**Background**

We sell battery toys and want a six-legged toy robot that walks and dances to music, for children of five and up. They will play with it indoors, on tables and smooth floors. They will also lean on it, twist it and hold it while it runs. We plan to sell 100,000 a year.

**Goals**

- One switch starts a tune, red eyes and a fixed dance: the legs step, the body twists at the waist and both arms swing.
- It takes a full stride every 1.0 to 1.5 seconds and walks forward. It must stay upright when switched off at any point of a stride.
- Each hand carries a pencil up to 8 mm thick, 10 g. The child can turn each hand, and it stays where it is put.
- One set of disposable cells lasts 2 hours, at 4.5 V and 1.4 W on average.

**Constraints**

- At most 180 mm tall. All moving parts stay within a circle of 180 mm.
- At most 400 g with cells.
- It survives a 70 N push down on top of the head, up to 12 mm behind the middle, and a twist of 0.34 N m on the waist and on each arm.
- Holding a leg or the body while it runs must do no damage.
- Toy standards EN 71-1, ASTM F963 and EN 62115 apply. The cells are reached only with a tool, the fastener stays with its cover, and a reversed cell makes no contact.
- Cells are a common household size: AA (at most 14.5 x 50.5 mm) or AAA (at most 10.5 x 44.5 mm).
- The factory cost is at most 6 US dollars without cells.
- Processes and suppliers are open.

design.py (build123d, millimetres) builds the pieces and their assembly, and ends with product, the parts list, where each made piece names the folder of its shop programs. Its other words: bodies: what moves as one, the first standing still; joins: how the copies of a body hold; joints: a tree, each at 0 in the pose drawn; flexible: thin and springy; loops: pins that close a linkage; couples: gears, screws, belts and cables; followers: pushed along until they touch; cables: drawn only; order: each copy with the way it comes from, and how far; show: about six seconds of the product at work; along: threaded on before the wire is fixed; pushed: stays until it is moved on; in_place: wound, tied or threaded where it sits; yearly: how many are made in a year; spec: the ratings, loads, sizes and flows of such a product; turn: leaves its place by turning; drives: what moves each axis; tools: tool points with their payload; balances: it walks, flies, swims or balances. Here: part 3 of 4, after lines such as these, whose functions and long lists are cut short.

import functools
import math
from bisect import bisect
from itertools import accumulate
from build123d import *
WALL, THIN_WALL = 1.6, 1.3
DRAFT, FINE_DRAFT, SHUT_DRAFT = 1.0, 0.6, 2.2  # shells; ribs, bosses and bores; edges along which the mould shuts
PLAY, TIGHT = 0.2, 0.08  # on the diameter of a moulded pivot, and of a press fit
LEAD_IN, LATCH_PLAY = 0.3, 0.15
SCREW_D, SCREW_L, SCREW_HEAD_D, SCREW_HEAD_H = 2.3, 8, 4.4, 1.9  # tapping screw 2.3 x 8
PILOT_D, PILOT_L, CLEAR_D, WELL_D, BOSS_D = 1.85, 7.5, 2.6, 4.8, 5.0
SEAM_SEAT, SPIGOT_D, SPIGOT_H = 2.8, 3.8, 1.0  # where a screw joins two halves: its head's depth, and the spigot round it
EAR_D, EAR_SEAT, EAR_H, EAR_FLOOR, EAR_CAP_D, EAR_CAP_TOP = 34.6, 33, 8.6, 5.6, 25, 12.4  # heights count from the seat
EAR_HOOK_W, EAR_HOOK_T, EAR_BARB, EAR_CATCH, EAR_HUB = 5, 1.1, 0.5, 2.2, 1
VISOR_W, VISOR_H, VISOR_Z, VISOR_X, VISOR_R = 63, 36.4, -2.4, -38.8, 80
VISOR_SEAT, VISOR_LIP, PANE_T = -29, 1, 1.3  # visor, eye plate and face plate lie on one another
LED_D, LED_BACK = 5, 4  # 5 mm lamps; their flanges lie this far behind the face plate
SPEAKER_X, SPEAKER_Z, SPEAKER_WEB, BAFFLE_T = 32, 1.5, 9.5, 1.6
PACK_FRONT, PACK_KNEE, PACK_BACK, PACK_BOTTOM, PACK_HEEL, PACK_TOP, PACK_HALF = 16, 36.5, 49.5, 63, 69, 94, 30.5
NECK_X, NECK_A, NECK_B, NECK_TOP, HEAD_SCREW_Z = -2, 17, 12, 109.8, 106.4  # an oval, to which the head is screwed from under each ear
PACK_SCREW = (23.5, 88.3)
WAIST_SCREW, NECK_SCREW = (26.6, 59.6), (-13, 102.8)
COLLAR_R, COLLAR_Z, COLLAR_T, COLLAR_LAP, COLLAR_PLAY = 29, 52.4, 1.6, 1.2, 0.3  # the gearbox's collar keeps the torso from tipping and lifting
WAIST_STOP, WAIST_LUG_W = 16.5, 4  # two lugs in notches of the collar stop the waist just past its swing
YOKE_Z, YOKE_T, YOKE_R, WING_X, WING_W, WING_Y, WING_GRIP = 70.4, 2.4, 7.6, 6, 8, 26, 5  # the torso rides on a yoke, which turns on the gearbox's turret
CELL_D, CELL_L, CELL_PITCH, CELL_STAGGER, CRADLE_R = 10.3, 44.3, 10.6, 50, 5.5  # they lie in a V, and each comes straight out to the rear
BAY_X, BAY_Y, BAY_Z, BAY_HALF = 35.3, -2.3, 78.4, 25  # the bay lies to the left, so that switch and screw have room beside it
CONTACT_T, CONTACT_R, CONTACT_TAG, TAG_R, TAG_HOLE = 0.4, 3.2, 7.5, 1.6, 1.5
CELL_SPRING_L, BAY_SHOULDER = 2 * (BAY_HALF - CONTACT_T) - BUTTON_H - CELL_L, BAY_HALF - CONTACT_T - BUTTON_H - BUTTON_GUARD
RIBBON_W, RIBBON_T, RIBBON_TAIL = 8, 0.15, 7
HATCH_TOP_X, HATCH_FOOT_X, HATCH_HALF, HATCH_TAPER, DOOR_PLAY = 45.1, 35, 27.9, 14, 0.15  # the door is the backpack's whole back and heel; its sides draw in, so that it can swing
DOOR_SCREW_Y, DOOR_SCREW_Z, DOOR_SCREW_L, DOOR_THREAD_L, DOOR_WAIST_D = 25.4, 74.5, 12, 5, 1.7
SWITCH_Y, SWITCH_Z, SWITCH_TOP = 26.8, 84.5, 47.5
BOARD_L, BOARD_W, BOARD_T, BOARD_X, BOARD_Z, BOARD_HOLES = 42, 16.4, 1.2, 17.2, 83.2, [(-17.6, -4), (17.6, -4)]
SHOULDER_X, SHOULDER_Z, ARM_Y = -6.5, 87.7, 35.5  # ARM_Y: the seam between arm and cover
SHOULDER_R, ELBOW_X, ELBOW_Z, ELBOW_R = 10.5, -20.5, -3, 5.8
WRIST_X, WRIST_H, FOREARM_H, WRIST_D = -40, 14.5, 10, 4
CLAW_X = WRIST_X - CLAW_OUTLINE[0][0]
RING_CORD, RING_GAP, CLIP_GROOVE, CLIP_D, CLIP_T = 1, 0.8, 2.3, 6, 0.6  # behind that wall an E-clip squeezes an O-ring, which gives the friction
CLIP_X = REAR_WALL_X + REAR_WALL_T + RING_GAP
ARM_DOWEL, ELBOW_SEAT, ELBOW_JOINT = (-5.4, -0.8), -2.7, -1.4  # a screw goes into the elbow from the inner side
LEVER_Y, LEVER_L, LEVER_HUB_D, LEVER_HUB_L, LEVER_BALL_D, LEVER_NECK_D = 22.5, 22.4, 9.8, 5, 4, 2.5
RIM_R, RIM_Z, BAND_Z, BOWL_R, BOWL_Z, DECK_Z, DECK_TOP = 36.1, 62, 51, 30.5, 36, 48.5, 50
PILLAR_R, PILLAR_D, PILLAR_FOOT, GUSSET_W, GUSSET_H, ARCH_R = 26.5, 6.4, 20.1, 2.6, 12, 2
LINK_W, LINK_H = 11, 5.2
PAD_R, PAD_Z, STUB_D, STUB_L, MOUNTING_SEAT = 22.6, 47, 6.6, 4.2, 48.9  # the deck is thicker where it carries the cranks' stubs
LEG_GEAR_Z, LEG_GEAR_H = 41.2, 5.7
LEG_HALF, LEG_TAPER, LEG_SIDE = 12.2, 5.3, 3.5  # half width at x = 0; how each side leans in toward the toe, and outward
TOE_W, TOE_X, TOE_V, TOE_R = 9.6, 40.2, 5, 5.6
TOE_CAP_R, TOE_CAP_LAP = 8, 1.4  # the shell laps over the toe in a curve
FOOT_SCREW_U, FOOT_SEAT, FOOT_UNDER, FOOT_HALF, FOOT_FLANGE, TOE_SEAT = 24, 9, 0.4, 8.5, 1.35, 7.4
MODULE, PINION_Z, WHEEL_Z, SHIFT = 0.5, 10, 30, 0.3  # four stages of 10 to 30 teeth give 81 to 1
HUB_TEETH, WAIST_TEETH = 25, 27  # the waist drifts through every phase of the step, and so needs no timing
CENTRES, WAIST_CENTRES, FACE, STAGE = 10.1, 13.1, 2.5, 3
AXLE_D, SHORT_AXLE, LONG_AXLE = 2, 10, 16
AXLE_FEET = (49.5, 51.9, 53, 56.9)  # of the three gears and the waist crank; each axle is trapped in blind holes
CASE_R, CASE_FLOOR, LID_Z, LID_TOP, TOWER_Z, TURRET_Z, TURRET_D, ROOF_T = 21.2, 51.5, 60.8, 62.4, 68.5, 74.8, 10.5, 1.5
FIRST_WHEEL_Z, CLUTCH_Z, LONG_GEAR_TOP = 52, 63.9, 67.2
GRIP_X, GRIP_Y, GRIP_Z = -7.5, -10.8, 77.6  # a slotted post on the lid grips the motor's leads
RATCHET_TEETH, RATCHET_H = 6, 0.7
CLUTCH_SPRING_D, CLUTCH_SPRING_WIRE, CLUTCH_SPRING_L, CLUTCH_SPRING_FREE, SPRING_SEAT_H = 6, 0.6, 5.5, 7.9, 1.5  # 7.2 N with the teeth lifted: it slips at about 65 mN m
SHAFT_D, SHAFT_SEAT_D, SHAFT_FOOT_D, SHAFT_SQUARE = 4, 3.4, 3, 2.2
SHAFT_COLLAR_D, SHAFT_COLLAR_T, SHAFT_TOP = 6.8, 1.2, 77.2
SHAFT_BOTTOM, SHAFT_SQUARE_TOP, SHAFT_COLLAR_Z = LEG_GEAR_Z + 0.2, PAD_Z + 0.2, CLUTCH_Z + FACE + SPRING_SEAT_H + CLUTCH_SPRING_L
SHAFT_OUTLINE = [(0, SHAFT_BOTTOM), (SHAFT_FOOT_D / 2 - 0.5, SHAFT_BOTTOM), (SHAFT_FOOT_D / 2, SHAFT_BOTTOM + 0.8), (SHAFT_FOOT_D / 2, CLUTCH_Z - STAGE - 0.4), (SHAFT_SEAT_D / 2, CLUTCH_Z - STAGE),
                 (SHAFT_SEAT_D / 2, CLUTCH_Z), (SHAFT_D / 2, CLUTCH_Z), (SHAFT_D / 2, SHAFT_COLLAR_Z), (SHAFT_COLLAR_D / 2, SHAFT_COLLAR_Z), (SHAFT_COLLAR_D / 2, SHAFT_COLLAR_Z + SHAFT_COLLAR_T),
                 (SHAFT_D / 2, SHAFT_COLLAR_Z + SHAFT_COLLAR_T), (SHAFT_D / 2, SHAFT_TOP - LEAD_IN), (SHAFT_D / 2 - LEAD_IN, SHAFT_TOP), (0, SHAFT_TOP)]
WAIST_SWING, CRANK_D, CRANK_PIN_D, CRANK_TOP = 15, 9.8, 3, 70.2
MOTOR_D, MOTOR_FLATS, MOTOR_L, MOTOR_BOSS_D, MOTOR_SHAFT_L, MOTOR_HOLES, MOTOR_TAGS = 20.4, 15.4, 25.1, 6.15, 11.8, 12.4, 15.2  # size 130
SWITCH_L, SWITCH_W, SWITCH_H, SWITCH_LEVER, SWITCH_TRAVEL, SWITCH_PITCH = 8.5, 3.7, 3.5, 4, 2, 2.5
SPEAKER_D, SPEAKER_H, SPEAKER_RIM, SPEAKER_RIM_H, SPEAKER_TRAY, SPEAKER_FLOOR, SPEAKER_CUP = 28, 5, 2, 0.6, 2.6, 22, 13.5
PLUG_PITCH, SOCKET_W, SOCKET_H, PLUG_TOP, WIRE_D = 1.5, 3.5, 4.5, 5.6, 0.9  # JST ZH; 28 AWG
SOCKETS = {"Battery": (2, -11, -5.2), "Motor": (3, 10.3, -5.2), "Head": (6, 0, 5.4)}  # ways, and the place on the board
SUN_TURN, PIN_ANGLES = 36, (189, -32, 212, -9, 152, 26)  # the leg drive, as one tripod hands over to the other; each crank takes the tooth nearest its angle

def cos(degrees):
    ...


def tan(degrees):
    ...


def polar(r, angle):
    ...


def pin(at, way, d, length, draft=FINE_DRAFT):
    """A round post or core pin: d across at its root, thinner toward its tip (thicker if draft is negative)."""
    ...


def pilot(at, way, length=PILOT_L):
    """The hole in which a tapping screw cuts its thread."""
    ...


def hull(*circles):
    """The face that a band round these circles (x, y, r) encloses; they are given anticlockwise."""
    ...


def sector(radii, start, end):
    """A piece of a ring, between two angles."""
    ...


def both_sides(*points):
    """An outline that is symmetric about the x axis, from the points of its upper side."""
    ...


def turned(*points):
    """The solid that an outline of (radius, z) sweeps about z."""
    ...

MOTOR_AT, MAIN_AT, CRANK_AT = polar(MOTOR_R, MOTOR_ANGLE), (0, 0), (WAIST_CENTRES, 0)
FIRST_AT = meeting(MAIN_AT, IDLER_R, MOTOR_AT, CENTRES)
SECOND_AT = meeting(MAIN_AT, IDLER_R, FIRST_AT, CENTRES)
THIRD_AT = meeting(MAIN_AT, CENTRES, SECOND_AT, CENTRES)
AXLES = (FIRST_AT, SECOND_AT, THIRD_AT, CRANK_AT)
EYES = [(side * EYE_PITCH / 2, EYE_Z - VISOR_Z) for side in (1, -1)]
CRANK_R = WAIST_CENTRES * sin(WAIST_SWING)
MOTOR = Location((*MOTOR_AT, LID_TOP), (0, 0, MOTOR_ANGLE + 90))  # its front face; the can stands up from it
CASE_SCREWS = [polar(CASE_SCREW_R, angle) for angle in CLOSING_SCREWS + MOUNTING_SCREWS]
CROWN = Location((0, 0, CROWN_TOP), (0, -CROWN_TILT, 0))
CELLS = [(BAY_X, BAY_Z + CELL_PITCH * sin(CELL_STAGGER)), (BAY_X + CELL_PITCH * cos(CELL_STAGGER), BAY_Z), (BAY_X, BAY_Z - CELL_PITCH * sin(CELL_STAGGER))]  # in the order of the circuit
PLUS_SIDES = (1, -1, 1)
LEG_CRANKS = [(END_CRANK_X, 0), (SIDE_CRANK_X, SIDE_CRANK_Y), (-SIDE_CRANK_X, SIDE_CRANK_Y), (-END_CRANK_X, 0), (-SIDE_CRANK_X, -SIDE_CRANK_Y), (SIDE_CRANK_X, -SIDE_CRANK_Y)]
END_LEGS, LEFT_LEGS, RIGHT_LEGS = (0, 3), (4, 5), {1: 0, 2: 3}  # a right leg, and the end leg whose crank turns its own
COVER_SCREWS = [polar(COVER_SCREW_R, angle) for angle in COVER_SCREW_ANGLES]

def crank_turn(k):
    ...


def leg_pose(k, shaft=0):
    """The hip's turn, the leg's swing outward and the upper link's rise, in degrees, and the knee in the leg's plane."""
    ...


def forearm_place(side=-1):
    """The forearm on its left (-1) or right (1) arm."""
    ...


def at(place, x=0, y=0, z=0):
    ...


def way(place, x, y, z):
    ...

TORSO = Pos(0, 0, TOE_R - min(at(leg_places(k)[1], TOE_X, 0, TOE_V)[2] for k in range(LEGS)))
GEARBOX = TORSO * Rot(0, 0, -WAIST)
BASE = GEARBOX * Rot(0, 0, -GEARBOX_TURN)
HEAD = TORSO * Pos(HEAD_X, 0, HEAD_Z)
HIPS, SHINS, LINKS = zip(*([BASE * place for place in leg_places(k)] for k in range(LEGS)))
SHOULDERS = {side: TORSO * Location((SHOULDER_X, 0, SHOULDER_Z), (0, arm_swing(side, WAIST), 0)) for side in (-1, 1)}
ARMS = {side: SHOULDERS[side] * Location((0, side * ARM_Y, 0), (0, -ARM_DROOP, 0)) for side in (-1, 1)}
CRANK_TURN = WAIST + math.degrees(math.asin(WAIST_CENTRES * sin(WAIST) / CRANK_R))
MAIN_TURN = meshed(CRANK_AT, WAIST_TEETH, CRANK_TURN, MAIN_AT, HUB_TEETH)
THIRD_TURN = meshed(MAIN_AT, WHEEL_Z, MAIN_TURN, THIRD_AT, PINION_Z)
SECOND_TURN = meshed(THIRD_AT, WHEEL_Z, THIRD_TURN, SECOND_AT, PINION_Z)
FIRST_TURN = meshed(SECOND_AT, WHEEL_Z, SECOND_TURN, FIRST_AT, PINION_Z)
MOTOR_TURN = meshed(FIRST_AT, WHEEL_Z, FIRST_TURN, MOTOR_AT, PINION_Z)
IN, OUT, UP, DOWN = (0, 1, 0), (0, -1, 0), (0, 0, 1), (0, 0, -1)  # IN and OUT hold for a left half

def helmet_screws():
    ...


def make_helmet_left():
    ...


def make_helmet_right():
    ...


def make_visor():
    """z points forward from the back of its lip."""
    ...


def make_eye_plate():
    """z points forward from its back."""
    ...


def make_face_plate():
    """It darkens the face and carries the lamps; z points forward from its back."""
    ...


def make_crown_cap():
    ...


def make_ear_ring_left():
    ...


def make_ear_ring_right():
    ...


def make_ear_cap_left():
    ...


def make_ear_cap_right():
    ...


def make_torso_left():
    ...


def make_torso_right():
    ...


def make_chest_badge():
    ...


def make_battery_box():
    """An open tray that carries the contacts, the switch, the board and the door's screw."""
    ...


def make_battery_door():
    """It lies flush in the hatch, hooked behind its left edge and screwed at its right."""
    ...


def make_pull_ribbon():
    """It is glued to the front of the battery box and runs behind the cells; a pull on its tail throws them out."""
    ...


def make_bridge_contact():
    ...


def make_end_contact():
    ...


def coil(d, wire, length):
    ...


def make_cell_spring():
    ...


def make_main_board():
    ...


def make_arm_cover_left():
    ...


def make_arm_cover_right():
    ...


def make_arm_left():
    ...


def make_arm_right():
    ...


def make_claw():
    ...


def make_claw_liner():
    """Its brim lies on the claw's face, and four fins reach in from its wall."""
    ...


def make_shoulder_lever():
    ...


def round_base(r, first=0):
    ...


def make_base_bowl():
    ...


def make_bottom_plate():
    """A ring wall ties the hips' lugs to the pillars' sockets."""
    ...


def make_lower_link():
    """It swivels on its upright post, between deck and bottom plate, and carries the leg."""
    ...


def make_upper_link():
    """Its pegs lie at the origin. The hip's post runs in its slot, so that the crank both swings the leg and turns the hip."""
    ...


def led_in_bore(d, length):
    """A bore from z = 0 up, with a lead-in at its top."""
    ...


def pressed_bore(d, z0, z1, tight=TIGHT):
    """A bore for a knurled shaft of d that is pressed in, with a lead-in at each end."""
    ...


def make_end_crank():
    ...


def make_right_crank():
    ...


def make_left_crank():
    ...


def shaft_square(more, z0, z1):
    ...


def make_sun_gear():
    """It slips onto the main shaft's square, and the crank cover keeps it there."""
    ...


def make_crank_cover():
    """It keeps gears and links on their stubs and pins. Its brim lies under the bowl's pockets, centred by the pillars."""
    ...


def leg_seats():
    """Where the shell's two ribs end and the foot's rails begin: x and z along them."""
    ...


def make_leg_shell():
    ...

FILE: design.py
def make_foot():
    """The black toe, on a channel that shuts the shell's notches over the pegs."""
    seats, inside, top, trough = leg_seats(), LINK_W / 2 + PLAY, FOOT_UNDER + WALL, FOOT_HALF - FOOT_FLANGE
    (start, high), bend = seats[0], seats[-1][0]
    narrower = (TOE_X - 2 - bend) * tan(LEG_TAPER)
    with BuildPart() as foot:
        with BuildSketch(Plane.XY.offset(FOOT_UNDER)):
            Polygon(*both_sides((start - 0.2, FOOT_HALF), (bend, FOOT_HALF), (TOE_X - 2, FOOT_HALF - narrower)), align=None)
        extrude(amount=high - FOOT_UNDER, taper=2.5)
        with BuildSketch(Plane.XZ):
            Polygon((start + 2, 0), (TOE_X, 0), (TOE_X, top + 1), (FOOT_SCREW_U + 3, high), (start, high), (start, 3), align=None)
        extrude(amount=LEG_HALF, both=True, mode=Mode.INTERSECT)
        with BuildPart(mode=Mode.SUBTRACT):  # the trough between its flanges, with seats for the shell's ribs
            with BuildSketch(Plane.XY.offset(top)):
                Polygon(*both_sides((start, trough), (bend, trough), (TOE_X - 1.5, trough - narrower)), align=None)
            extrude(amount=high, taper=-FINE_DRAFT)
            with BuildSketch(Plane.XZ):
                Polygon((bend + 2, top), (TOE_X, top), (TOE_X, high + 1), (seats[1][0], high + 1), *seats[1:], align=None)
            extrude(amount=LEG_HALF, both=True, mode=Mode.INTERSECT)
        with BuildSketch(Plane.XY.offset(FOOT_UNDER)):  # the gap for the links
            Polygon(*both_sides((start - 1, inside), (bend + 1, inside)), align=None)
        extrude(amount=high, taper=-FINE_DRAFT, mode=Mode.SUBTRACT)
        with BuildSketch(Plane.XY.offset(top)):  # a web through the screw's boss
            with Locations((FOOT_SCREW_U, 0)):
                Rectangle(1.3, 2 * trough)
        extrude(amount=high - top - 1, taper=FINE_DRAFT)
        with BuildPart():  # the toe, cored from below
            with BuildSketch(Plane.XZ):
                add(hull((TOE_X, TOE_V, TOE_R), (TOE_X + 0.4, 11.2, 2.4)))
            extrude(amount=TOE_W, both=True)
            with BuildSketch(Plane.XY.offset(FOOT_UNDER)):
                with Locations((TOE_X + 4.2, 0)):
                    Rectangle(8, TOE_W)
                with Locations((TOE_X + TOE_CAP_LAP - TOE_CAP_R, 0)):
                    Circle(TOE_CAP_R + 0.2, mode=Mode.SUBTRACT)
            extrude(amount=20, taper=FINE_DRAFT, mode=Mode.INTERSECT)
            with BuildSketch(Plane.XY.offset(FOOT_UNDER)):
                with Locations((TOE_X - 0.5, 0)):
                    Rectangle(5, TOE_W - 0.4)
            extrude(amount=TOE_SEAT - FOOT_UNDER, taper=DRAFT)
        with BuildSketch(Plane.XY.offset(FOOT_UNDER)):
            with Locations((TOE_X + 0.6, 0)):
                Rectangle(4, TOE_W - 3.4)
        extrude(amount=5.5, taper=DRAFT, mode=Mode.SUBTRACT)
        add(pin((FOOT_SCREW_U, 0, FOOT_UNDER), UP, WELL_D + 3, FOOT_SEAT + 1.5 - FOOT_UNDER, DRAFT))
        add([pin((FOOT_SCREW_U, 0, FOOT_SEAT), DOWN, WELL_D, FOOT_SEAT, -DRAFT), pin((FOOT_SCREW_U, 0, FOOT_SEAT), UP, CLEAR_D, 2, 0)], mode=Mode.SUBTRACT)
    return foot.part


# ---------------------------------------------------------------- Gearbox

def gear_outline(teeth, shift=0.0, module=MODULE):
    """Involute teeth of 20 degrees, the first along x. A wheel's tips are left long, so that a pair stays in mesh with its bores' play taken up."""
    pitch = module * teeth / 2
    base, root, tip = pitch * cos(20), pitch - module * (1.25 - shift), pitch + module * (1 + min(max(shift, -0.1), 0.2))
    involute = lambda r: math.degrees(math.tan(angle := math.acos(min(base / r, 1))) - angle)
    half = lambda r: math.degrees((math.pi / 2 + 2 * shift * tan(20)) / teeth - 0.01 / pitch) + involute(pitch) - involute(r)
    radii, edges = [root + (tip - root) * k / 4 for k in range(5)], []
    for k in range(teeth):
        turn = 360 * k / teeth
        rising, falling = ([Vector(*polar(r, turn + side * half(r))) for r in radii[::-side]] for side in (-1, 1))
        edges += [Edge.make_spline(rising), Edge.make_line(rising[-1], falling[0]), Edge.make_spline(falling),
                  Edge.make_line(falling[-1], Vector(*polar(root, turn + 360 / teeth - half(root))))]
    return Face(Wire(edges))


def make_motor_pinion():
    with BuildPart() as pinion:
        extrude(gear_outline(PINION_Z, SHIFT), amount=FACE + 1.2)
        add(pressed_bore(AXLE_D, 0, FACE + 1.2, TIGHT / 2), mode=Mode.SUBTRACT)  # the knurl of the motor's shaft bites into it, but is drawn smooth
    return pinion.part


def compound_gear(length):
    with BuildPart() as gear:
        extrude(gear_outline(WHEEL_Z, -SHIFT), amount=FACE)
        extrude(Pos(0, 0, FACE) * gear_outline(PINION_Z, SHIFT), amount=length)
        Hole((AXLE_D + 0.1) / 2)
    return gear.part


def make_compound_gear():
    return compound_gear(STAGE + 0.1)


def make_long_gear():
    return compound_gear(LONG_GEAR_TOP - FIRST_WHEEL_Z - 2 * STAGE - FACE)


def ratchet(z, more=0.0):
    """The clutch's face teeth, with flanks of 45 degrees."""
    with BuildPart() as teeth:
        for k in range(RATCHET_TEETH):
            with BuildSketch(Plane(Rot(0, 0, 360 / RATCHET_TEETH * k) * Plane.YZ.offset(3 - more).location)):
                Polygon((-RATCHET_H - 0.3, z), (RATCHET_H + 0.3, z), (0.3 - more / 2, z + RATCHET_H + more / 2), (more / 2 - 0.3, z + RATCHET_H + more / 2), align=None)
            extrude(amount=2 + 2 * more)
    return teeth.part


def make_output_gear():
    with BuildPart() as gear:
        extrude(gear_outline(WHEEL_Z, -SHIFT), amount=FACE)
        add(pin((0, 0, FACE), UP, CLUTCH_SPRING_D + 0.8, SPRING_SEAT_H))  # the spring stands on it, and the shaft guides it
        add(ratchet(0, 0.2), mode=Mode.SUBTRACT)
        Hole((SHAFT_D + 0.1) / 2)
    return gear.part


def make_clutch_hub():
    """It is pressed onto the main shaft's knurl, up to a shoulder, before the shaft goes in; its own teeth turn the waist crank."""
    with BuildPart() as hub:
        extrude(gear_outline(HUB_TEETH), amount=FACE)
        add(pin((0, 0, FACE), UP, 10.6, STAGE - FACE))
        add(ratchet(STAGE))
        add(pressed_bore(SHAFT_SEAT_D, -LEAD_IN, STAGE + 0.15), mode=Mode.SUBTRACT)
    return hub.part


def make_clutch_spring():
    return coil(CLUTCH_SPRING_D, CLUTCH_SPRING_WIRE, CLUTCH_SPRING_L)


def make_waist_crank():
    height = CRANK_TOP - CLUTCH_Z + STAGE
    with BuildPart() as crank:
        extrude(gear_outline(WAIST_TEETH), amount=FACE)
        add(pin((0, 0, FACE), UP, CRANK_D + 0.1, height - FACE))
        add(Pos(CRANK_R, 0, height) * turned((0, 0), (CRANK_PIN_D / 2, 0), (CRANK_PIN_D / 2, 2.4), (CRANK_PIN_D / 2 - LEAD_IN, 2.4 + LEAD_IN), (0, 2.4 + LEAD_IN)))
        add(pin((0, 0, 0), UP, AXLE_D + 0.1, AXLE_FEET[3] + SHORT_AXLE + 0.2 - CLUTCH_Z + STAGE, 0), mode=Mode.SUBTRACT)
        add(turned((2.3, 0), (3.7, 0), (3.6, height - 3.5), (2.4, height - 3.5)), mode=Mode.SUBTRACT)
    return crank.part


def make_waist_yoke():
    """Its journal centres the torso at the height of the crank pin, and carries its weight; its wings stand in the torso's halves."""
    bore, end = TURRET_D + 0.16, WAIST_CENTRES + CRANK_R
    with BuildPart() as yoke:
        with BuildSketch(Plane.XY.offset(YOKE_Z)) as plan:
            with Locations((WING_X, 0)):
                Rectangle(WING_W, 2 * WING_Y)
            chamfer(plan.vertices(), 0.8)
            add(hull((0, 0, YOKE_R), (WING_X + 0.5, -12, WING_W / 2 - 0.2), (end, 0, 4), (WING_X + 0.5, 12, WING_W / 2 - 0.2)))
        extrude(amount=YOKE_T, taper=DRAFT)
        add(pin((0, 0, YOKE_Z), DOWN, bore + 2.6, YOKE_Z - TOWER_Z - ROOF_T, 10))  # the thrust ring
        add(Pos(0, 0, YOKE_Z + YOKE_T) * Rot(180, 0, 0) * led_in_bore(bore, YOKE_Z + YOKE_T - TOWER_Z - ROOF_T), mode=Mode.SUBTRACT)
        with BuildSketch(Plane.XY.offset(YOKE_Z)):
            with Locations((WAIST_CENTRES, 0)):
                SlotCenterToCenter(2 * CRANK_R + 0.6, CRANK_PIN_D + PLAY)
        extrude(amount=YOKE_T, mode=Mode.SUBTRACT)
    return yoke.part

def make_main_shaft():
    with BuildPart() as shaft:
        with BuildSketch(Plane.XZ):
            Polygon(*SHAFT_OUTLINE, align=None)
        revolve(axis=Axis.Z)
        add(pin((0, 0, SHAFT_BOTTOM), UP, SHAFT_D, SHAFT_SQUARE_TOP - SHAFT_BOTTOM, 0) - shaft_square(0, SHAFT_BOTTOM, SHAFT_SQUARE_TOP), mode=Mode.SUBTRACT)
    return shaft.part


def case_form(less, z0, z1, draft):
    """The gearbox in plan: round, with bulges for the screws and under the motor."""
    with BuildPart() as form:
        add(pin((0, 0, z0), UP, 2 * (CASE_R - less), z1 - z0, draft))
        add([pin((x, y, z0), UP, BOSS_D + 3.1 - 2 * less, z1 - z0, draft) for x, y in CASE_SCREWS])
        low, high = (MOTOR * Pos(0, 0, z - LID_TOP) * hull((-4.8, 0, r), (4.8, 0, r)).outer_wire() for z, r in ((z0, 5.4 - less), (z1, 5.4 - less - (z1 - z0) * tan(draft))))
        add(Solid.make_loft([low, high], ruled=True))
    return form.part


def make_gear_case():
    with BuildPart() as case:
        add([case_form(0.15, DECK_TOP, COLLAR_Z, -DRAFT), case_form(-0.05, COLLAR_Z, LID_Z, FINE_DRAFT)])
        add(pin((0, 0, COLLAR_Z), UP, 2 * COLLAR_R, COLLAR_T, DRAFT))
        half = WAIST_STOP + math.degrees(math.asin(WAIST_LUG_W / 2 / (COLLAR_R - COLLAR_LAP)))
        with BuildSketch(Plane.XY.offset(COLLAR_Z)):  # notches for the torso's lugs
            add([sector((COLLAR_R - COLLAR_LAP - 0.4, COLLAR_R + 1), angle - half, angle + half) for angle in (90, 270)])
        extrude(amount=COLLAR_T, mode=Mode.SUBTRACT)
        add(case_form(1.45, CASE_FLOOR, LID_Z, -FINE_DRAFT), mode=Mode.SUBTRACT)
        add([pin((0, 0, DECK_TOP), DOWN, 6.05, DECK_TOP - DECK_Z, 2), pin((0, 0, CASE_FLOOR), UP, 5.6, 0.3)])  # the main shaft's lower bearing
        add(pin((*FIRST_AT, DECK_TOP), DOWN, 4, DECK_TOP - DECK_Z, 2))  # clocks it on the deck
        for k, (x, y) in enumerate(AXLES):  # each gear stands on its boss
            add(pin((x, y, CASE_FLOOR), UP, 3.9, FIRST_WHEEL_Z + STAGE * k - 0.1 - CASE_FLOOR - 0.1 * (k == 3)))
            add(pin((x, y, AXLE_FEET[k]), UP, AXLE_D + 0.05, SHORT_AXLE, 0), mode=Mode.SUBTRACT)
        add(pin((*CRANK_AT, DECK_TOP), UP, AXLE_D, AXLE_FEET[3] - 1.2 - DECK_TOP), mode=Mode.SUBTRACT)
        add(pin((0, 4.1, CASE_FLOOR), UP, 3.2, CLUTCH_Z - STAGE - 0.05 - CASE_FLOOR))  # carries the clutch hub
        add([pin((x, y, DECK_Z), UP, d, 4, 0) for (x, y), d in ((MAIN_AT, SHAFT_FOOT_D + 0.1), (MOTOR_AT, 3), *((place, CLEAR_D) for place in CASE_SCREWS))], mode=Mode.SUBTRACT)
    return case.part


def tower(more):
    return hull((*MAIN_AT, 8.4 + more), (*THIRD_AT, 3.7 + more), (*CRANK_AT, 7.75 + more))


def motor_outline(more):
    with BuildSketch() as outline:
        Circle(MOTOR_D / 2 + more)
        Rectangle(2 * MOTOR_D, MOTOR_FLATS + 2 * more, mode=Mode.INTERSECT)
    return outline.sketch


def make_gear_lid():
    fork = (LEVER_BALL_D + 0.5 + 3) / 2
    with BuildPart() as lid:
        add(case_form(0.05, LID_Z, LID_TOP, DRAFT))
        extrude(Pos(0, 0, LID_Z) * tower(THIN_WALL), amount=TOWER_Z + ROOF_T - LID_Z, taper=FINE_DRAFT)
        add([pin((0, 0, TOWER_Z), UP, TURRET_D, TURRET_Z + ROOF_T - TOWER_Z), pin((0, 0, TURRET_Z), UP, SHAFT_D + 2.8, SHAFT_TOP - TURRET_Z)])
        extrude(MOTOR * Pos(0, 0, LID_Z - LID_TOP) * motor_outline(1.45), amount=11, taper=FINE_DRAFT)
        for side in (-1, 1):  # a fork for each shoulder lever
            with BuildSketch(Plane.XY.offset(LID_Z)):
                with Locations((SHOULDER_X, side * (LEVER_Y - 2))):
                    RectangleRounded(2 * fork + 3.4, 11.2, 1.7)
            extrude(amount=LID_TOP - LID_Z, taper=DRAFT)
            with BuildSketch(Plane.XY.offset(LID_TOP)):
                with Locations(*[(SHOULDER_X + x, side * (LEVER_Y + 0.5)) for x in (-fork, fork)]):
                    SlotCenterToCenter(2.2, 3.06, rotation=90)
            extrude(amount=SHOULDER_Z - LEVER_L + 2.6 - LID_TOP, taper=FINE_DRAFT)
        with BuildSketch(Plane.XY.offset(LID_TOP)):  # the grip for the motor's leads
            with Locations((GRIP_X, GRIP_Y)):
                Rectangle(2.6, 4)
        extrude(amount=GRIP_Z + 3.4 - LID_TOP, taper=FINE_DRAFT)
        with BuildSketch(Plane.XY.offset(GRIP_Z)):
            with Locations((GRIP_X, GRIP_Y)):
                Rectangle(4, WIRE_D - 0.1)
        extrude(amount=4, taper=-FINE_DRAFT, mode=Mode.SUBTRACT)
        with BuildPart():  # a lip centres it in the case
            add(pin((0, 0, LID_Z), DOWN, 2 * (CASE_R - 1.42), 1, 3))
            add([pin((0, 0, LID_Z), DOWN, 2 * (CASE_R - 2.5), 1, -3), pin((*MOTOR_AT, LID_Z), DOWN, 20, 1, 0), pin((*CRANK_AT, LID_Z), DOWN, 20, 1, 0)], mode=Mode.SUBTRACT)
        add([pin((x, y, LID_Z), DOWN, BOSS_D, LID_Z - CASE_FLOOR) for x, y in CASE_SCREWS])
        add([pin((*FIRST_AT, LID_Z), DOWN, 4.2, STAGE), pin((*SECOND_AT, LID_TOP), UP, 4.2, 0.6)])
        extrude(Pos(0, 0, LID_Z) * tower(0), amount=TOWER_Z - LID_Z, taper=FINE_DRAFT, mode=Mode.SUBTRACT)
        add(pin((0, 0, TOWER_Z), UP, SHAFT_COLLAR_D + 1, TURRET_Z - TOWER_Z), mode=Mode.SUBTRACT)
        extrude(MOTOR * Pos(0, 0, 11) * motor_outline(0.2), amount=-11, taper=FINE_DRAFT, mode=Mode.SUBTRACT)
        add(pin((*THIRD_AT, TOWER_Z), DOWN, 4.2, TOWER_Z - LONG_GEAR_TOP - 0.2))
        add([pin((x, y, foot), UP, AXLE_D + 0.05, length + 0.1, 0) for (x, y), foot, length in zip(AXLES, AXLE_FEET, (SHORT_AXLE, SHORT_AXLE, LONG_AXLE))], mode=Mode.SUBTRACT)
        bores = [(MAIN_AT, SHAFT_D + 0.1), (CRANK_AT, CRANK_D + PLAY), (MOTOR_AT, MOTOR_BOSS_D + 0.1), *((at(MOTOR, x)[:2], 2.3) for x in (-MOTOR_HOLES / 2, MOTOR_HOLES / 2))]
        add([pin((x, y, CASE_FLOOR), UP, d, SHAFT_TOP - CASE_FLOOR, 0) for (x, y), d in bores], mode=Mode.SUBTRACT)
        add([hole for x, y in CASE_SCREWS for hole in (pilot((x, y, CASE_FLOOR), UP), pin((x, y, CASE_FLOOR + PILOT_L), UP, CLEAR_D, 4, -DRAFT))], mode=Mode.SUBTRACT)
    return lid.part


# ---------------------------------------------------------------- Bought parts

def pan_screw(d, length, head_d, head_h, point):
    with BuildPart() as screw:
        add(turned((0, -length), (point[0] / 2, -length), (d / 2, point[1] - length), (d / 2, 0), (head_d / 2, 0), (head_d / 2, 0.55 * head_h), (0.33 * head_d, head_h), (0, head_h)))
        with Locations((0, 0, head_h)):  # cross recess
            Box(0.5 * head_d, 0.5, head_h, mode=Mode.SUBTRACT)
            Box(0.5, 0.5 * head_d, head_h, mode=Mode.SUBTRACT)
    return screw.part


def make_screw():
    return pan_screw(SCREW_D, SCREW_L, SCREW_HEAD_D, SCREW_HEAD_H, (0.5, 1.84))


def make_door_screw():
    with BuildPart() as screw:
        add(pan_screw(SCREW_D, DOOR_SCREW_L, SCREW_HEAD_D, SCREW_HEAD_H, (SCREW_D - 0.8, 0.6)))
        add(turned((DOOR_WAIST_D / 2, 0), (SCREW_D, 0), (SCREW_D, DOOR_THREAD_L - DOOR_SCREW_L), (DOOR_WAIST_D / 2, DOOR_THREAD_L - DOOR_SCREW_L)), mode=Mode.SUBTRACT)
    return screw.part


def make_wrist_clip():
    """Its mouth points along x."""
    with BuildPart() as clip:
        with BuildSketch():
            Circle(CLIP_D / 2)
            Circle(CLIP_GROOVE / 2, mode=Mode.SUBTRACT)
            Polygon(*both_sides((0, 0.42 * CLIP_GROOVE), (0.4 * CLIP_GROOVE, 0.42 * CLIP_GROOVE), (CLIP_D / 2, 0.6 * CLIP_GROOVE)), align=None, mode=Mode.SUBTRACT)
        extrude(amount=CLIP_T)
    return clip.part


def make_motor_screw():
    return pan_screw(2, 4, 4, 1.6, (1.5, 0.24))


def axle(length):
    with BuildPart() as dowel:
        Cylinder(AXLE_D / 2, length, align=(Align.CENTER, Align.CENTER, Align.MIN))
        chamfer(dowel.edges().filter_by(GeomType.CIRCLE), 0.2)
    return dowel.part


def make_short_axle():
    return axle(SHORT_AXLE)


def make_long_axle():
    return axle(LONG_AXLE)


def make_motor():
    with BuildPart() as motor:
        extrude(motor_outline(0), amount=MOTOR_L)
        add(pin((0, 0, -1.6), UP, MOTOR_BOSS_D, MOTOR_L + 3.7, 0))
        with Locations(*[(x, 0, MOTOR_L + 1.5) for x in (-MOTOR_TAGS / 2, MOTOR_TAGS / 2)]):
            Box(0.4, 2, 3)
        add([pin((0, 0, -1.6), UP, AXLE_D + 0.04, MOTOR_L + 2.6, 0), *[pin((x, 0, 0), UP, 2, 3, 0) for x in (-MOTOR_HOLES / 2, MOTOR_HOLES / 2)]], mode=Mode.SUBTRACT)
    return motor.part


def make_motor_shaft():
    with BuildPart() as shaft:
        add(Pos(0, 0, -MOTOR_SHAFT_L) * axle(MOTOR_SHAFT_L + MOTOR_L + 0.9))
    return shaft.part


def make_motor_capacitor():
    """A ceramic disc that lies on the motor's end cap, with a lead to each tag."""
    with BuildPart() as capacitor:
        with Locations((0, 5.3, 1.1)):
            Cylinder(2, 2)
        for side in (-1, 1):
            start, end = Vector(side * 1.2, 4.6, 1.1), Vector(side * (MOTOR_TAGS / 2 - 0.2), 0.4, 1.1)
            add(pin(start, end - start, 0.5, (end - start).length - 0.14, 0))
    return capacitor.part


def make_wrist_ring():
    with BuildPart() as ring:
        Torus((WRIST_D + RING_CORD) / 2, RING_CORD / 2)
    return ring.part


def make_cell():
    r = CELL_D / 2
    with BuildPart() as cell:
        add(turned((0, 0), (r - 0.4, 0), (r, 0.5), (r, CELL_L - 1.7), (r - 0.4, CELL_L - 1.2), (1.85, CELL_L - 1.2), (1.85, CELL_L), (0, CELL_L)))
    return cell.part


def make_eye_lamp():
    with BuildPart() as lamp:
        add([pin((0, 0, 0), UP, LED_D + 0.8, 1, 0), pin((0, 0, 0), UP, LED_D, 6.1, 0)])
        with Locations((0, 0, 6.1)):
            Sphere(LED_D / 2, arc_size1=0, align=(Align.CENTER, Align.CENTER, Align.MIN))
        with Locations((-1.25, 0, -2), (1.25, 0, -2)):
            Box(0.5, 0.5, 4)
    return lamp.part


def make_switch_body():
    with BuildPart() as body:
        with Locations((0, 0, SWITCH_H / 2)):
            Box(SWITCH_L - 0.4, SWITCH_W - 0.4, SWITCH_H)
            with Locations((0, 0, 0.4)):  # its steel frame
                Box(SWITCH_L, SWITCH_W, SWITCH_H - 0.8)
        with Locations((0, 0, SWITCH_H)):
            Box(2.2 + SWITCH_TRAVEL, 1.7, 2, mode=Mode.SUBTRACT)
        with Locations(*[(k * SWITCH_PITCH, 0, -1.2) for k in (-1, 0, 1)]):
            Box(0.6, 0.4, 4)
    return body.part


def make_switch_lever():
    with BuildPart() as lever:
        with Locations((-SWITCH_TRAVEL / 2, 0, SWITCH_H - 0.95)):
            Box(2, 1.5, SWITCH_LEVER + 0.95, align=(Align.CENTER, Align.CENTER, Align.MIN))
    return lever.part


def make_socket(ways):
    """Its keyway lets the plug in one way round."""
    length = (ways + 1) * PLUG_PITCH
    with BuildPart() as socket:
        Box(length, SOCKET_W, SOCKET_H, align=(Align.CENTER, Align.CENTER, Align.MIN))
        with Locations((0, 0, 1)):
            Box(length - 0.8, SOCKET_W - 0.8, SOCKET_H, align=(Align.CENTER, Align.CENTER, Align.MIN), mode=Mode.SUBTRACT)
            Box(0.8, SOCKET_W, SOCKET_H, align=(Align.CENTER, Align.MAX, Align.MIN), mode=Mode.SUBTRACT)
    return socket.part


def make_plug(ways):
    length = (ways + 1) * PLUG_PITCH
    with BuildPart() as plug:
        with Locations((0, 0, 1)):
            Box(length - 0.8, SOCKET_W - 0.76, SOCKET_H - 1, align=(Align.CENTER, Align.CENTER, Align.MIN))
            Box(0.6, SOCKET_W / 2, SOCKET_H - 1, align=(Align.CENTER, Align.MAX, Align.MIN))
        with Locations((0, 0, SOCKET_H)):
            Box(length, SOCKET_W, PLUG_TOP - SOCKET_H, align=(Align.CENTER, Align.CENTER, Align.MIN))
    return plug.part


def make_speaker_basket():
    a, b, g = SPEAKER_D / 2 - SPEAKER_RIM - 0.8, SPEAKER_FLOOR / 2, -SPEAKER_RIM_H
    with BuildPart() as basket:
        with BuildSketch(Plane.XZ):  # 0.5 mm sheet, pressed to a tray with a flat rim
            with BuildLine():
                Polyline((0, -SPEAKER_TRAY), (b, -SPEAKER_TRAY), (a, g), (SPEAKER_D / 2, g), (SPEAKER_D / 2, g - 0.5), (a + 0.5, g - 0.5), (b + 0.4, -SPEAKER_TRAY - 0.5), (0, -SPEAKER_TRAY - 0.5), close=True)
            make_face()
        revolve(axis=Axis.Z)
        with PolarLocations((SPEAKER_CUP + SPEAKER_FLOOR) / 4, 6):
            Cylinder(1.1, 2 * SPEAKER_H, mode=Mode.SUBTRACT)  # vents
        with Locations((0, 0, -SPEAKER_H)):
            Cylinder(SPEAKER_CUP / 2, SPEAKER_H - SPEAKER_TRAY, align=(Align.CENTER, Align.CENTER, Align.MIN))  # the magnet in its cup
        fillet(basket.edges().group_by(Axis.Z)[0], 0.5)
    return basket.part


def make_speaker_cone():
    a, g, c = SPEAKER_D / 2 - SPEAKER_RIM, -SPEAKER_RIM_H, SPEAKER_CUP * 0.36
    roll, low = 0.07 * SPEAKER_D, -SPEAKER_TRAY + 0.6
    with BuildPart() as cone:
        with BuildSketch(Plane.XZ):  # rim, roll, cone and dome: one curve drawn twice, 0.25 mm apart
            with BuildLine():
                for up in (0, 0.25):
                    Line((a - 0.02, g + up), (a - 0.8, g + up))
                    ThreePointArc((a - 0.8, g + up), (a - 0.8 - roll / 2, g + up + 0.1 * roll), (a - 0.8 - roll, g + up))
                    Line((a - 0.8 - roll, g + up), (c, low + up))
                    ThreePointArc((c, low + up), (c / 2, low + up + 0.19 * c), (0, low + up + 0.25 * c))
                Line((a - 0.02, g), (a - 0.02, g + 0.25))
                Line((0, low + 0.25 * c), (0, low + 0.25 * c + 0.25))
            make_face()
        revolve(axis=Axis.Z)
    return cone.part


def make_speaker_gasket():
    with BuildPart() as gasket:
        Cylinder(SPEAKER_D / 2, SPEAKER_RIM_H, align=(Align.CENTER, Align.CENTER, Align.MAX))
        Cylinder(SPEAKER_D / 2 - SPEAKER_RIM, SPEAKER_RIM_H, align=(Align.CENTER, Align.CENTER, Align.MAX), mode=Mode.SUBTRACT)
    return gasket.part


def make_speaker_terminals():
    wide = (SPEAKER_FLOOR - SPEAKER_CUP) / 2 - 0.6
    with BuildPart() as terminals:
        with Locations((0, -(SPEAKER_FLOOR + SPEAKER_CUP) / 4, -SPEAKER_TRAY - 0.5)):
            Box(SPEAKER_CUP * 0.38, wide, 0.6, align=(Align.CENTER, Align.CENTER, Align.MAX))
        with Locations((-SPEAKER_CUP * 0.1, -(SPEAKER_FLOOR + SPEAKER_CUP) / 4, -SPEAKER_TRAY - 1.1), (SPEAKER_CUP * 0.1, -(SPEAKER_FLOOR + SPEAKER_CUP) / 4, -SPEAKER_TRAY - 1.1)):
            Cylinder(min(wide, SPEAKER_CUP * 0.2) * 0.4, 0.2, align=(Align.CENTER, Align.CENTER, Align.MAX))  # solder
    return terminals.part


# ---------------------------------------------------------------- Where the pieces stand

def facing(origin, z_dir, x_dir=None):
    return Plane(origin=origin, x_dir=x_dir, z_dir=z_dir).location


def on_gearbox(place, z, turn=0):
    return GEARBOX * Location((*place, z), (0, 0, turn))


def on_wall(side, k, toward=(-1, 0, 0)):
    """At the end of cell k, on the left (-1) or right (1) wall of the battery box."""
    x, z = CELLS[k]
    return TORSO * facing((x, BAY_Y + side * BAY_HALF, z), (0, -side, 0), toward)


def on_deck(place, turn):
    return BASE * Location((*place, LEG_GEAR_Z), (0, 0, turn))


SIDES, FORWARD, BACK = (-1, 1), (-1, 0, 0), (1, 0, 0)
VISOR = HEAD * facing((VISOR_SEAT + PANE_T, 0, VISOR_Z), FORWARD, OUT)
EYE_PLATE, FACE_PLATE = VISOR * Pos(0, 0, -PANE_T), VISOR * Pos(0, 0, -2 * PANE_T)
LAMPS = [FACE_PLATE * Pos(x, y, -LED_BACK - 1) for x, y in EYES]
EARS = {side: HEAD * Location((0, side * EAR_SEAT, 0), (-90 * side, 0, 0)) for side in SIDES}
SPEAKER = HEAD * facing((SPEAKER_X, 0, SPEAKER_Z), BACK, IN)
BOARD = TORSO * facing((BOARD_X, 0, BOARD_Z), FORWARD, OUT)
PLUGS = {name: BOARD * Pos(u, v, BOARD_T) for name, (ways, u, v) in SOCKETS.items()}
SWITCH = TORSO * facing((SWITCH_TOP - SWITCH_H, SWITCH_Y, SWITCH_Z), BACK, UP)
DOOR_SCREW = TORSO * facing((PACK_BACK - DOOR_PLAY, DOOR_SCREW_Y, DOOR_SCREW_Z), BACK)
END_CONTACTS = [on_wall(-1, 2), on_wall(1, 0)]  # minus and plus
BRIDGES = [on_wall(side, k, (CELLS[1][0] - BAY_X, 0, BAY_Z - CELLS[k][1])) * Pos(CELL_PITCH / 2, 0, 0) for side, k in ((-1, 0), (1, 2))]
CRANKS = [on_deck(place, crank_turn(k)) for k, place in enumerate(LEG_CRANKS)]
HANDS = {side: ARMS[side] * Rot(90, 0, 0) for side in SIDES}
FOREARMS = {side: HANDS[side] * forearm_place(side) for side in SIDES}
LEVERS = {side: SHOULDERS[side] * facing((0, side * LEVER_Y, 0), (0, side, 0), (-side, 0, 0)) for side in SIDES}
CAN = GEARBOX * MOTOR
SCREWS = {  # the tapping screws, by what they hold
    "pack": [TORSO * facing((x, -SEAM_SEAT, z), OUT) for x, z in (PACK_SCREW, WAIST_SCREW, NECK_SCREW)],
    "helmet": [HEAD * facing((x, -SEAM_SEAT, z), OUT) for x, z in helmet_screws()],
    "neck": [TORSO * facing((NECK_X, side * (NECK_B + WALL), HEAD_SCREW_Z), (0, side, 0)) for side in SIDES],
    "ears": [EARS[side] * Pos(0, 0, EAR_FLOOR + EAR_HUB) for side in SIDES],
    "board": [BOARD * Pos(u, v, BOARD_T) for u, v in BOARD_HOLES],
    "elbows": [HANDS[side] * facing((ELBOW_X, ELBOW_Z, -side * ELBOW_SEAT), (0, 0, side)) for side in SIDES],
    "levers": [LEVERS[side] * facing((0, 0, -LEVER_HUB_L / 2), DOWN) for side in SIDES],
    "case": [GEARBOX * facing((x, y, DECK_TOP), DOWN) for x, y in CASE_SCREWS[:2]],
    "bowl": [GEARBOX * facing((x, y, MOUNTING_SEAT), DOWN) for x, y in CASE_SCREWS[2:]],
    "cover": [BASE * facing((x, y, BOWL_Z - THIN_WALL), DOWN) for x, y in COVER_SCREWS],
    "plate": [BASE * facing((x, y, PILLAR_FOOT - 1.5), DOWN) for x, y in round_base(PILLAR_R, 30)],
    "feet": [shin * facing((FOOT_SCREW_U, 0, FOOT_SEAT), DOWN) for shin in SHINS]}

if __name__ == "__main__":
    screw, cell, cell_spring, short_axle, motor_screw, lamp = make_screw(), make_cell(), make_cell_spring(), make_short_axle(), make_motor_screw(), make_eye_lamp()
    lower_link, upper_link, leg_shell, foot = make_lower_link(), make_upper_link(), make_leg_shell(), make_foot()
    end_crank, right_crank, left_crank, clip, liner = make_end_crank(), make_right_crank(), make_left_crank(), make_wrist_clip(), make_claw_liner()
    gear, lever, claw, ring, bridge, end_contact = make_compound_gear(), make_shoulder_lever(), make_claw(), make_wrist_ring(), make_bridge_contact(), make_end_contact()
    assembly = Compound(children=[
        BASE * make_base_bowl(),  # Base bowl-1
        BASE * make_bottom_plate(),  # Bottom plate-1
        *[hip * lower_link for hip in HIPS],  # Lower link
        *[shin * leg_shell for shin in SHINS],  # Leg shell
        *[shin * foot for shin in SHINS],  # Foot
        *[link * upper_link for link in LINKS],  # Upper link
        on_deck(MAIN_AT, SUN_TURN) * make_sun_gear(),  # Sun gear-1
        *[CRANKS[k] * end_crank for k in END_LEGS],  # End crank
        *[CRANKS[k] * right_crank for k in RIGHT_LEGS],  # Right crank
        *[CRANKS[k] * left_crank for k in LEFT_LEGS],  # Left crank
        BASE * make_crank_cover(),  # Crank cover-1
        GEARBOX * make_gear_case(),  # Gear case-1
        GEARBOX * make_gear_lid(),  # Gear lid-1
        BASE * Rot(0, 0, SUN_TURN) * make_main_shaft(),  # Main shaft-1
        *[on_gearbox(AXLES[k], AXLE_FEET[k]) * short_axle for k in (0, 1, 3)],  # Short axle
        on_gearbox(THIRD_AT, AXLE_FEET[2]) * make_long_axle(),  # Long axle-1
        on_gearbox(MOTOR_AT, FIRST_WHEEL_Z - 0.1, MOTOR_TURN) * make_motor_pinion(),  # Motor pinion-1
        on_gearbox(FIRST_AT, FIRST_WHEEL_Z, FIRST_TURN) * gear,  # Compound gear-1
        on_gearbox(SECOND_AT, FIRST_WHEEL_Z + STAGE, SECOND_TURN) * gear,  # Compound gear-2
        on_gearbox(THIRD_AT, FIRST_WHEEL_Z + 2 * STAGE, THIRD_TURN) * make_long_gear(),  # Long gear-1
        on_gearbox(MAIN_AT, CLUTCH_Z, MAIN_TURN) * make_output_gear(),  # Output gear-1
        on_gearbox(MAIN_AT, CLUTCH_Z - STAGE, MAIN_TURN) * make_clutch_hub(),  # Clutch hub-1
        on_gearbox(MAIN_AT, SHAFT_COLLAR_Z - CLUTCH_SPRING_L) * make_clutch_spring(),  # Clutch spring-1
        on_gearbox(CRANK_AT, CLUTCH_Z - STAGE, CRANK_TURN) * make_waist_crank(),  # Waist crank-1
        TORSO * make_waist_yoke(),  # Waist yoke-1
        CAN * make_motor(),  # Motor-1
        CAN * make_motor_shaft(),  # Motor shaft-1
        CAN * Pos(0, 0, MOTOR_L) * make_motor_capacitor(),  # Motor capacitor-1
        *[CAN * facing((side * MOTOR_HOLES / 2, 0, LID_Z - LID_TOP), DOWN) * motor_screw for side in SIDES],  # Motor screw
        TORSO * make_torso_left(),  # Torso left-1
        TORSO * make_torso_right(),  # Torso right-1
        TORSO * make_chest_badge(),  # Chest badge-1
        TORSO * make_battery_box(),  # Battery box-1
        TORSO * make_battery_door(),  # Battery door-1
        DOOR_SCREW * make_door_screw(),  # Door screw-1
        TORSO * Pos(0, BAY_Y, 0) * make_pull_ribbon(),  # Pull ribbon-1
        *[place * bridge for place in BRIDGES],  # Bridge contact
        *[place * end_contact for place in END_CONTACTS],  # End contact
        *[on_wall(-plus, k) * Pos(0, 0, CONTACT_T) * cell_spring for k, plus in enumerate(PLUS_SIDES)],  # Cell spring
        *[on_wall(-plus, k) * Pos(0, 0, CONTACT_T + CELL_SPRING_L) * cell for k, plus in enumerate(PLUS_SIDES)],  # Cell
        BOARD * make_main_board(),  # Main board-1
        PLUGS["Battery"] * make_socket(SOCKETS["Battery"][0]),  # Battery socket-1
        PLUGS["Battery"] * make_plug(SOCKETS["Battery"][0]),  # Battery plug-1
        PLUGS["Motor"] * make_socket(SOCKETS["Motor"][0]),  # Motor socket-1
        PLUGS["Motor"] * make_plug(SOCKETS["Motor"][0]),  # Motor plug-1
        PLUGS["Head"] * make_socket(SOCKETS["Head"][0]),  # Head socket-1
        PLUGS["Head"] * make_plug(SOCKETS["Head"][0]),  # Head plug-1
        SWITCH * make_switch_body(),  # Switch body-1
        SWITCH * make_switch_lever(),  # Switch lever-1
        HANDS[-1] * make_arm_left(),  # Arm left-1
        HANDS[1] * make_arm_right(),  # Arm right-1
        HANDS[-1] * make_arm_cover_left(),  # Arm cover left-1
        HANDS[1] * make_arm_cover_right(),  # Arm cover right-1
        *[FOREARMS[side] * Pos(CLAW_X, ELBOW_Z) * claw for side in SIDES],  # Claw
        *[FOREARMS[side] * facing((CLAW_X, ELBOW_Z, 0), (0, 0, -side), BACK) * liner for side in SIDES],  # Claw liner
        *[FOREARMS[side] * facing((CLIP_X - RING_GAP / 2, ELBOW_Z, 0), BACK) * ring for side in SIDES],  # Wrist ring
        *[FOREARMS[side] * facing((CLIP_X, ELBOW_Z, 0), BACK, (0, 0, side)) * clip for side in SIDES],  # Wrist clip
        *[LEVERS[side] * lever for side in SIDES],  # Shoulder lever
        HEAD * make_helmet_left(),  # Helmet left-1
        HEAD * make_helmet_right(),  # Helmet right-1
        HEAD * CROWN * make_crown_cap(),  # Crown cap-1
        VISOR * make_visor(),  # Visor-1
        EYE_PLATE * make_eye_plate(),  # Eye plate-1
        FACE_PLATE * make_face_plate(),  # Face plate-1
        *[place * lamp for place in LAMPS],  # Eye LED
        EARS[-1] * make_ear_ring_left(),  # Ear ring left-1
        EARS[1] * make_ear_ring_right(),  # Ear ring right-1
        EARS[-1] * make_ear_cap_left(),  # Ear cap left-1
        EARS[1] * make_ear_cap_right(),  # Ear cap right-1
        SPEAKER * make_speaker_basket(),  # Speaker basket-1
        SPEAKER * make_speaker_cone(),  # Speaker cone-1
        SPEAKER * make_speaker_gasket(),  # Speaker gasket-1
        SPEAKER * make_speaker_terminals(),  # Speaker terminals-1
        *[place * screw for places in SCREWS.values() for place in places],  # Screw
    ])


# ---------------------------------------------------------------- The product

def copies(name, *numbers):
    return [f"{name}-{n}" for n in numbers]


def screws(holding):
    jobs = [job for job, places in SCREWS.items() for place in places]
    return [f"Screw-{n}" for n, job in enumerate(jobs, 1) if job == holding]


def made(material, finish, *names):
    return {name: {"folder": name.lower().replace(" ", "_"), "material": material, "finish": finish} for name in names}


def hinge(name, on, moves, place, axis=UP, **more):
    return {"name": name, "type": "hinge", "on": on, "moves": moves, "at": at(place), "axis": way(place, *axis), **more}


def put(names, comes_from=None, travel=30):
    return {"put": [names] if isinstance(names, str) else names, **({"from": comes_from, "travel": travel} if comes_from else {})}


def group(name, *steps):
    return {"group": name, "steps": list(steps)}


def lead(colour, *stations):
    """A wire through stations, each a body and a point."""
    points = [Vector(point) for body, point in stations]
    ways = [((points[min(k + 1, len(points) - 1)] - p).normalized() if k + 1 < len(points) else Vector()) + ((p - points[k - 1]).normalized() if k else Vector()) for k, p in enumerate(points)]
    return {"d": WIRE_D, "finish": f"{colour} plastic", "through": [[body, point, tuple(w.normalized())] for (body, point), w in zip(stations, ways)]}


def in_torso(*points):
    return [("torso", at(TORSO, *point)) for point in points]


def from_plug(name, pole):
    """The first stations of the wire that leaves this pole of a plug."""
    return [("torso", at(PLUGS[name], (pole - (SOCKETS[name][0] + 1) / 2) * PLUG_PITCH, 0, PLUG_TOP + rise)) for rise in (0, 1)]


def from_contact(side):
    """The first stations of the wire that leaves an end contact's tag toward the right."""
    return [("torso", at(END_CONTACTS[side > 0], CONTACT_TAG, 0, z)) for z in ((0, -1) if side > 0 else (CONTACT_T, 1.4))]


def to_switch(pole):
    return [("torso", at(SWITCH, pole * SWITCH_PITCH, 0, z)) for z in (-4.5, -3.2)]

def to_motor(side, *points):
    """Through the grip on the gearbox's lid, and by these points to a tag."""
    grip = [(GRIP_X + x, GRIP_Y, GRIP_Z + 1 - side * 0.5) for x in (1.6, -1.6)]
    return [*(("base", at(GEARBOX, *point)) for point in (*grip, *points)), *(("base", at(CAN, side * MOTOR_TAGS / 2, y, MOTOR_L + 2)) for y in (5, 1))]


def up_neck(pole):
    """It is folded in the neck: the head stands 30 mm above the neck while it is plugged in and the torso is closed."""
    y = from_plug("Head", pole)[0][1][1]
    return [*from_plug("Head", pole), *in_torso(*[(x, y, z) for x, z in ((4, 91.2), (-3.5, 93.4), (-6.6, 96.5), (-3.5, 99.5), (6.5, 99.8), (9.6, 102.9), (6.5, 106), (0, 107.2), (-4, 111.5))])]


def swing_of(k, angle):
    values = [angle(*leg_pose(k, shaft)[:3]) - angle(*leg_pose(k)[:3]) for shaft in range(0, 360, 5)]
    return [round(min(values) - 0.3, 1), round(max(values) + 0.3, 1)]


YELLOW, BLACK, WHITE = "#f2c200 plastic", "#17181a plastic", "white plastic"
HAND_NAMES = {-1: "left", 1: "right"}
LEG_NAMES = ["rear", "rear right", "front right", "front", "front left", "rear left"]
CRANK_NAMES = ["End crank-1", "Right crank-1", "Right crank-2", "End crank-2", "Left crank-1", "Left crank-2"]
MOTOR_UNIT, SWITCH_UNIT, SPEAKER_UNIT = "brushed DC motor 130, 3 V, 4000 rpm, 0.7 mN m, knurled shaft", "slide switch SPDT, 8.5 x 3.7, 2 mm travel, lever 4", "small loudspeaker 28 x 5, 8 ohm, 0.5 W"
SPEAKER_PARTS = ["Speaker basket-1", "Speaker cone-1", "Speaker gasket-1", "Speaker terminals-1"]
SPRINGS = {"Bridge contact-1": "Cell spring-1", "Bridge contact-2": "Cell spring-2", "End contact-1": "Cell spring-3"}  # each is soldered round its contact's button
CONTACTS = {"Bridge contact-1": -1, "Bridge contact-2": 1, "End contact-1": -1, "End contact-2": 1}  # and the side that each lies on
DRIVEN = ["Main shaft-1", "Output gear-1", "Clutch hub-1", "Clutch spring-1", "Sun gear-1"]


def leg_steps(k):
    """A shell is laid over the pegs of its two links, and the foot shuts its notches from behind."""
    shin = SHINS[k]
    return [put(f"Leg shell-{k + 1}", way(shin, *UP)), {"put": [f"Foot-{k + 1}"], "path": [tuple(Vector(way(shin, *DOWN)) * 7), tuple(Vector(way(shin, 5, 0, -2)) * 30)]},
            put(screws("feet")[k], way(shin, *DOWN), 20)]


def half_steps(side):
    """A half of the torso gets its arm."""
    hand, n, inward, outward = HAND_NAMES[side], SIDES.index(side) + 1, (0, -side, 0), (0, side, 0)
    open_side = way(FOREARMS[side], 0, 0, -side)
    return [group(hand + " arm", put(f"Arm {hand}-1"), put(f"Wrist ring-{n}", open_side, 10), put(f"Claw-{n}", way(FOREARMS[side], *FORWARD), 18), put(f"Wrist clip-{n}", open_side, 10), put(f"Claw liner-{n}", open_side, 15),
                  put(f"Arm cover {hand}-1", outward, 15), put(screws("elbows")[n - 1], inward, 15)),
            group(hand + " half", put(f"Torso {hand}-1"), put(f"@{hand} arm", outward, 20), put(f"Shoulder lever-{n}", inward, 30), put(screws("levers")[n - 1], inward, 30))]


product = {
    "name": "Six-legged dancing toy robot",
    "yearly": 100000,
    "pieces": {
        **made("ABS", YELLOW, "Helmet left", "Helmet right", "Ear cap left", "Ear cap right", "Torso left", "Torso right", "Battery box", "Battery door"),
        **made("ABS", YELLOW, "Arm left", "Arm right", "Arm cover left", "Arm cover right", "Leg shell"),
        **made("ABS", BLACK, "Crown cap", "Face plate", "Ear ring left", "Ear ring right", "Chest badge", "Claw", "Base bowl", "Bottom plate", "Foot", "Upper link", "Crank cover", "Waist yoke"),
        **made("acetal (POM)", WHITE, "Motor pinion", "Compound gear", "Long gear", "Output gear", "Clutch hub", "Waist crank", "Shoulder lever"),
        **made("acetal (POM)", BLACK, "Gear case", "Gear lid", "Lower link", "Sun gear", "End crank", "Right crank", "Left crank"),
        **made("PC", "smoked clear", "Visor"),
        **made("PS", "clear", "Eye plate"),
        **made("TPU", BLACK, "Claw liner"),  # of 60 Shore A
        **made("cold-heading steel C10C", "nickel", "Main shaft"),
        **made("brass C260", "nickel", "Bridge contact", "End contact"),
        **made("spring steel", "nickel", "Cell spring"),
        **made("spring steel", "steel", "Clutch spring"),
        **made("FR4", "green", "Main board"),
        "Screw": {"bought": "TAPPING 2.3x8"},
        "Motor screw": {"bought": "ISO7045 M2x4"},  # they are ordered with a nylon locking patch
        "Door screw": {"bought": f"captive tapping screw {SCREW_D} x {DOOR_SCREW_L}, pan head, thread {DOOR_THREAD_L}, waist {DOOR_WAIST_D}", "material": "steel", "finish": "zinc steel", "grams": 0.4,
                       "threads": [{"male": True, "d": SCREW_D, "pitch": -0.9, "from": [0, 0, DOOR_THREAD_L - DOOR_SCREW_L], "to": [0, 0, -DOOR_SCREW_L]}]},
        "Wrist clip": {"bought": f"DIN6799 {CLIP_GROOVE}"},
        "Pull ribbon": {"bought": f"woven polyester ribbon {RIBBON_W} x {RIBBON_T}, cut to 70", "material": "fabric", "finish": "black", "grams": 0.05, "flexible": True},
        "Short axle": {"bought": f"ISO2338 {AXLE_D}x{SHORT_AXLE}"},
        "Long axle": {"bought": f"ISO2338 {AXLE_D}x{LONG_AXLE}"},
        "Wrist ring": {"bought": f"ORING {WRIST_D}x{RING_CORD}"},
        "Cell": {"bought": "CELL AAA", "grams": 11.5},
        "Eye LED": {"bought": "LED 5", "finish": "red"},
        "Motor": {"bought": MOTOR_UNIT, "material": "steel", "finish": "zinc steel", "grams": 23,
                  "threads": [{"male": False, "d": 2, "pitch": 0.4, "from": [side * MOTOR_HOLES / 2, 0, 0], "to": [side * MOTOR_HOLES / 2, 0, 3]} for side in SIDES]},
        "Motor shaft": {"bought": MOTOR_UNIT, "material": "steel", "finish": "steel", "grams": 1},
        "Motor capacitor": {"bought": "ceramic disc capacitor 100 nF 50 V", "material": "ceramic", "finish": "#c87830 paint", "grams": 0.1},
        "Switch body": {"bought": SWITCH_UNIT, "material": "zinc steel", "finish": "zinc steel", "grams": 0.24},
        "Switch lever": {"bought": SWITCH_UNIT, "material": "pom", "finish": "black plastic", "grams": 0.04},
        "Speaker basket": {"bought": SPEAKER_UNIT, "material": "zinc steel", "finish": "zinc steel", "grams": 5.2},
        "Speaker cone": {"bought": SPEAKER_UNIT, "material": "paper or polyester film", "finish": "black", "grams": 0.16, "flexible": True},
        "Speaker gasket": {"bought": SPEAKER_UNIT, "material": "grey board", "finish": "grey", "grams": 0.08},
        "Speaker terminals": {"bought": SPEAKER_UNIT, "material": "epoxy board with solder pads", "finish": "green", "grams": 0.03},
        **{f"{name} socket": {"bought": f"connector header JST B{ways}B-ZR, {ways} ways, 1 A", "material": "PA66", "finish": WHITE, "grams": 0.04 * ways} for name, (ways, u, v) in SOCKETS.items()},
        **{f"{name} plug": {"bought": f"connector plug JST ZHR-{ways}, {ways} ways, 1 A", "material": "PA66", "finish": WHITE, "grams": 0.03 * ways} for name, (ways, u, v) in SOCKETS.items()}},
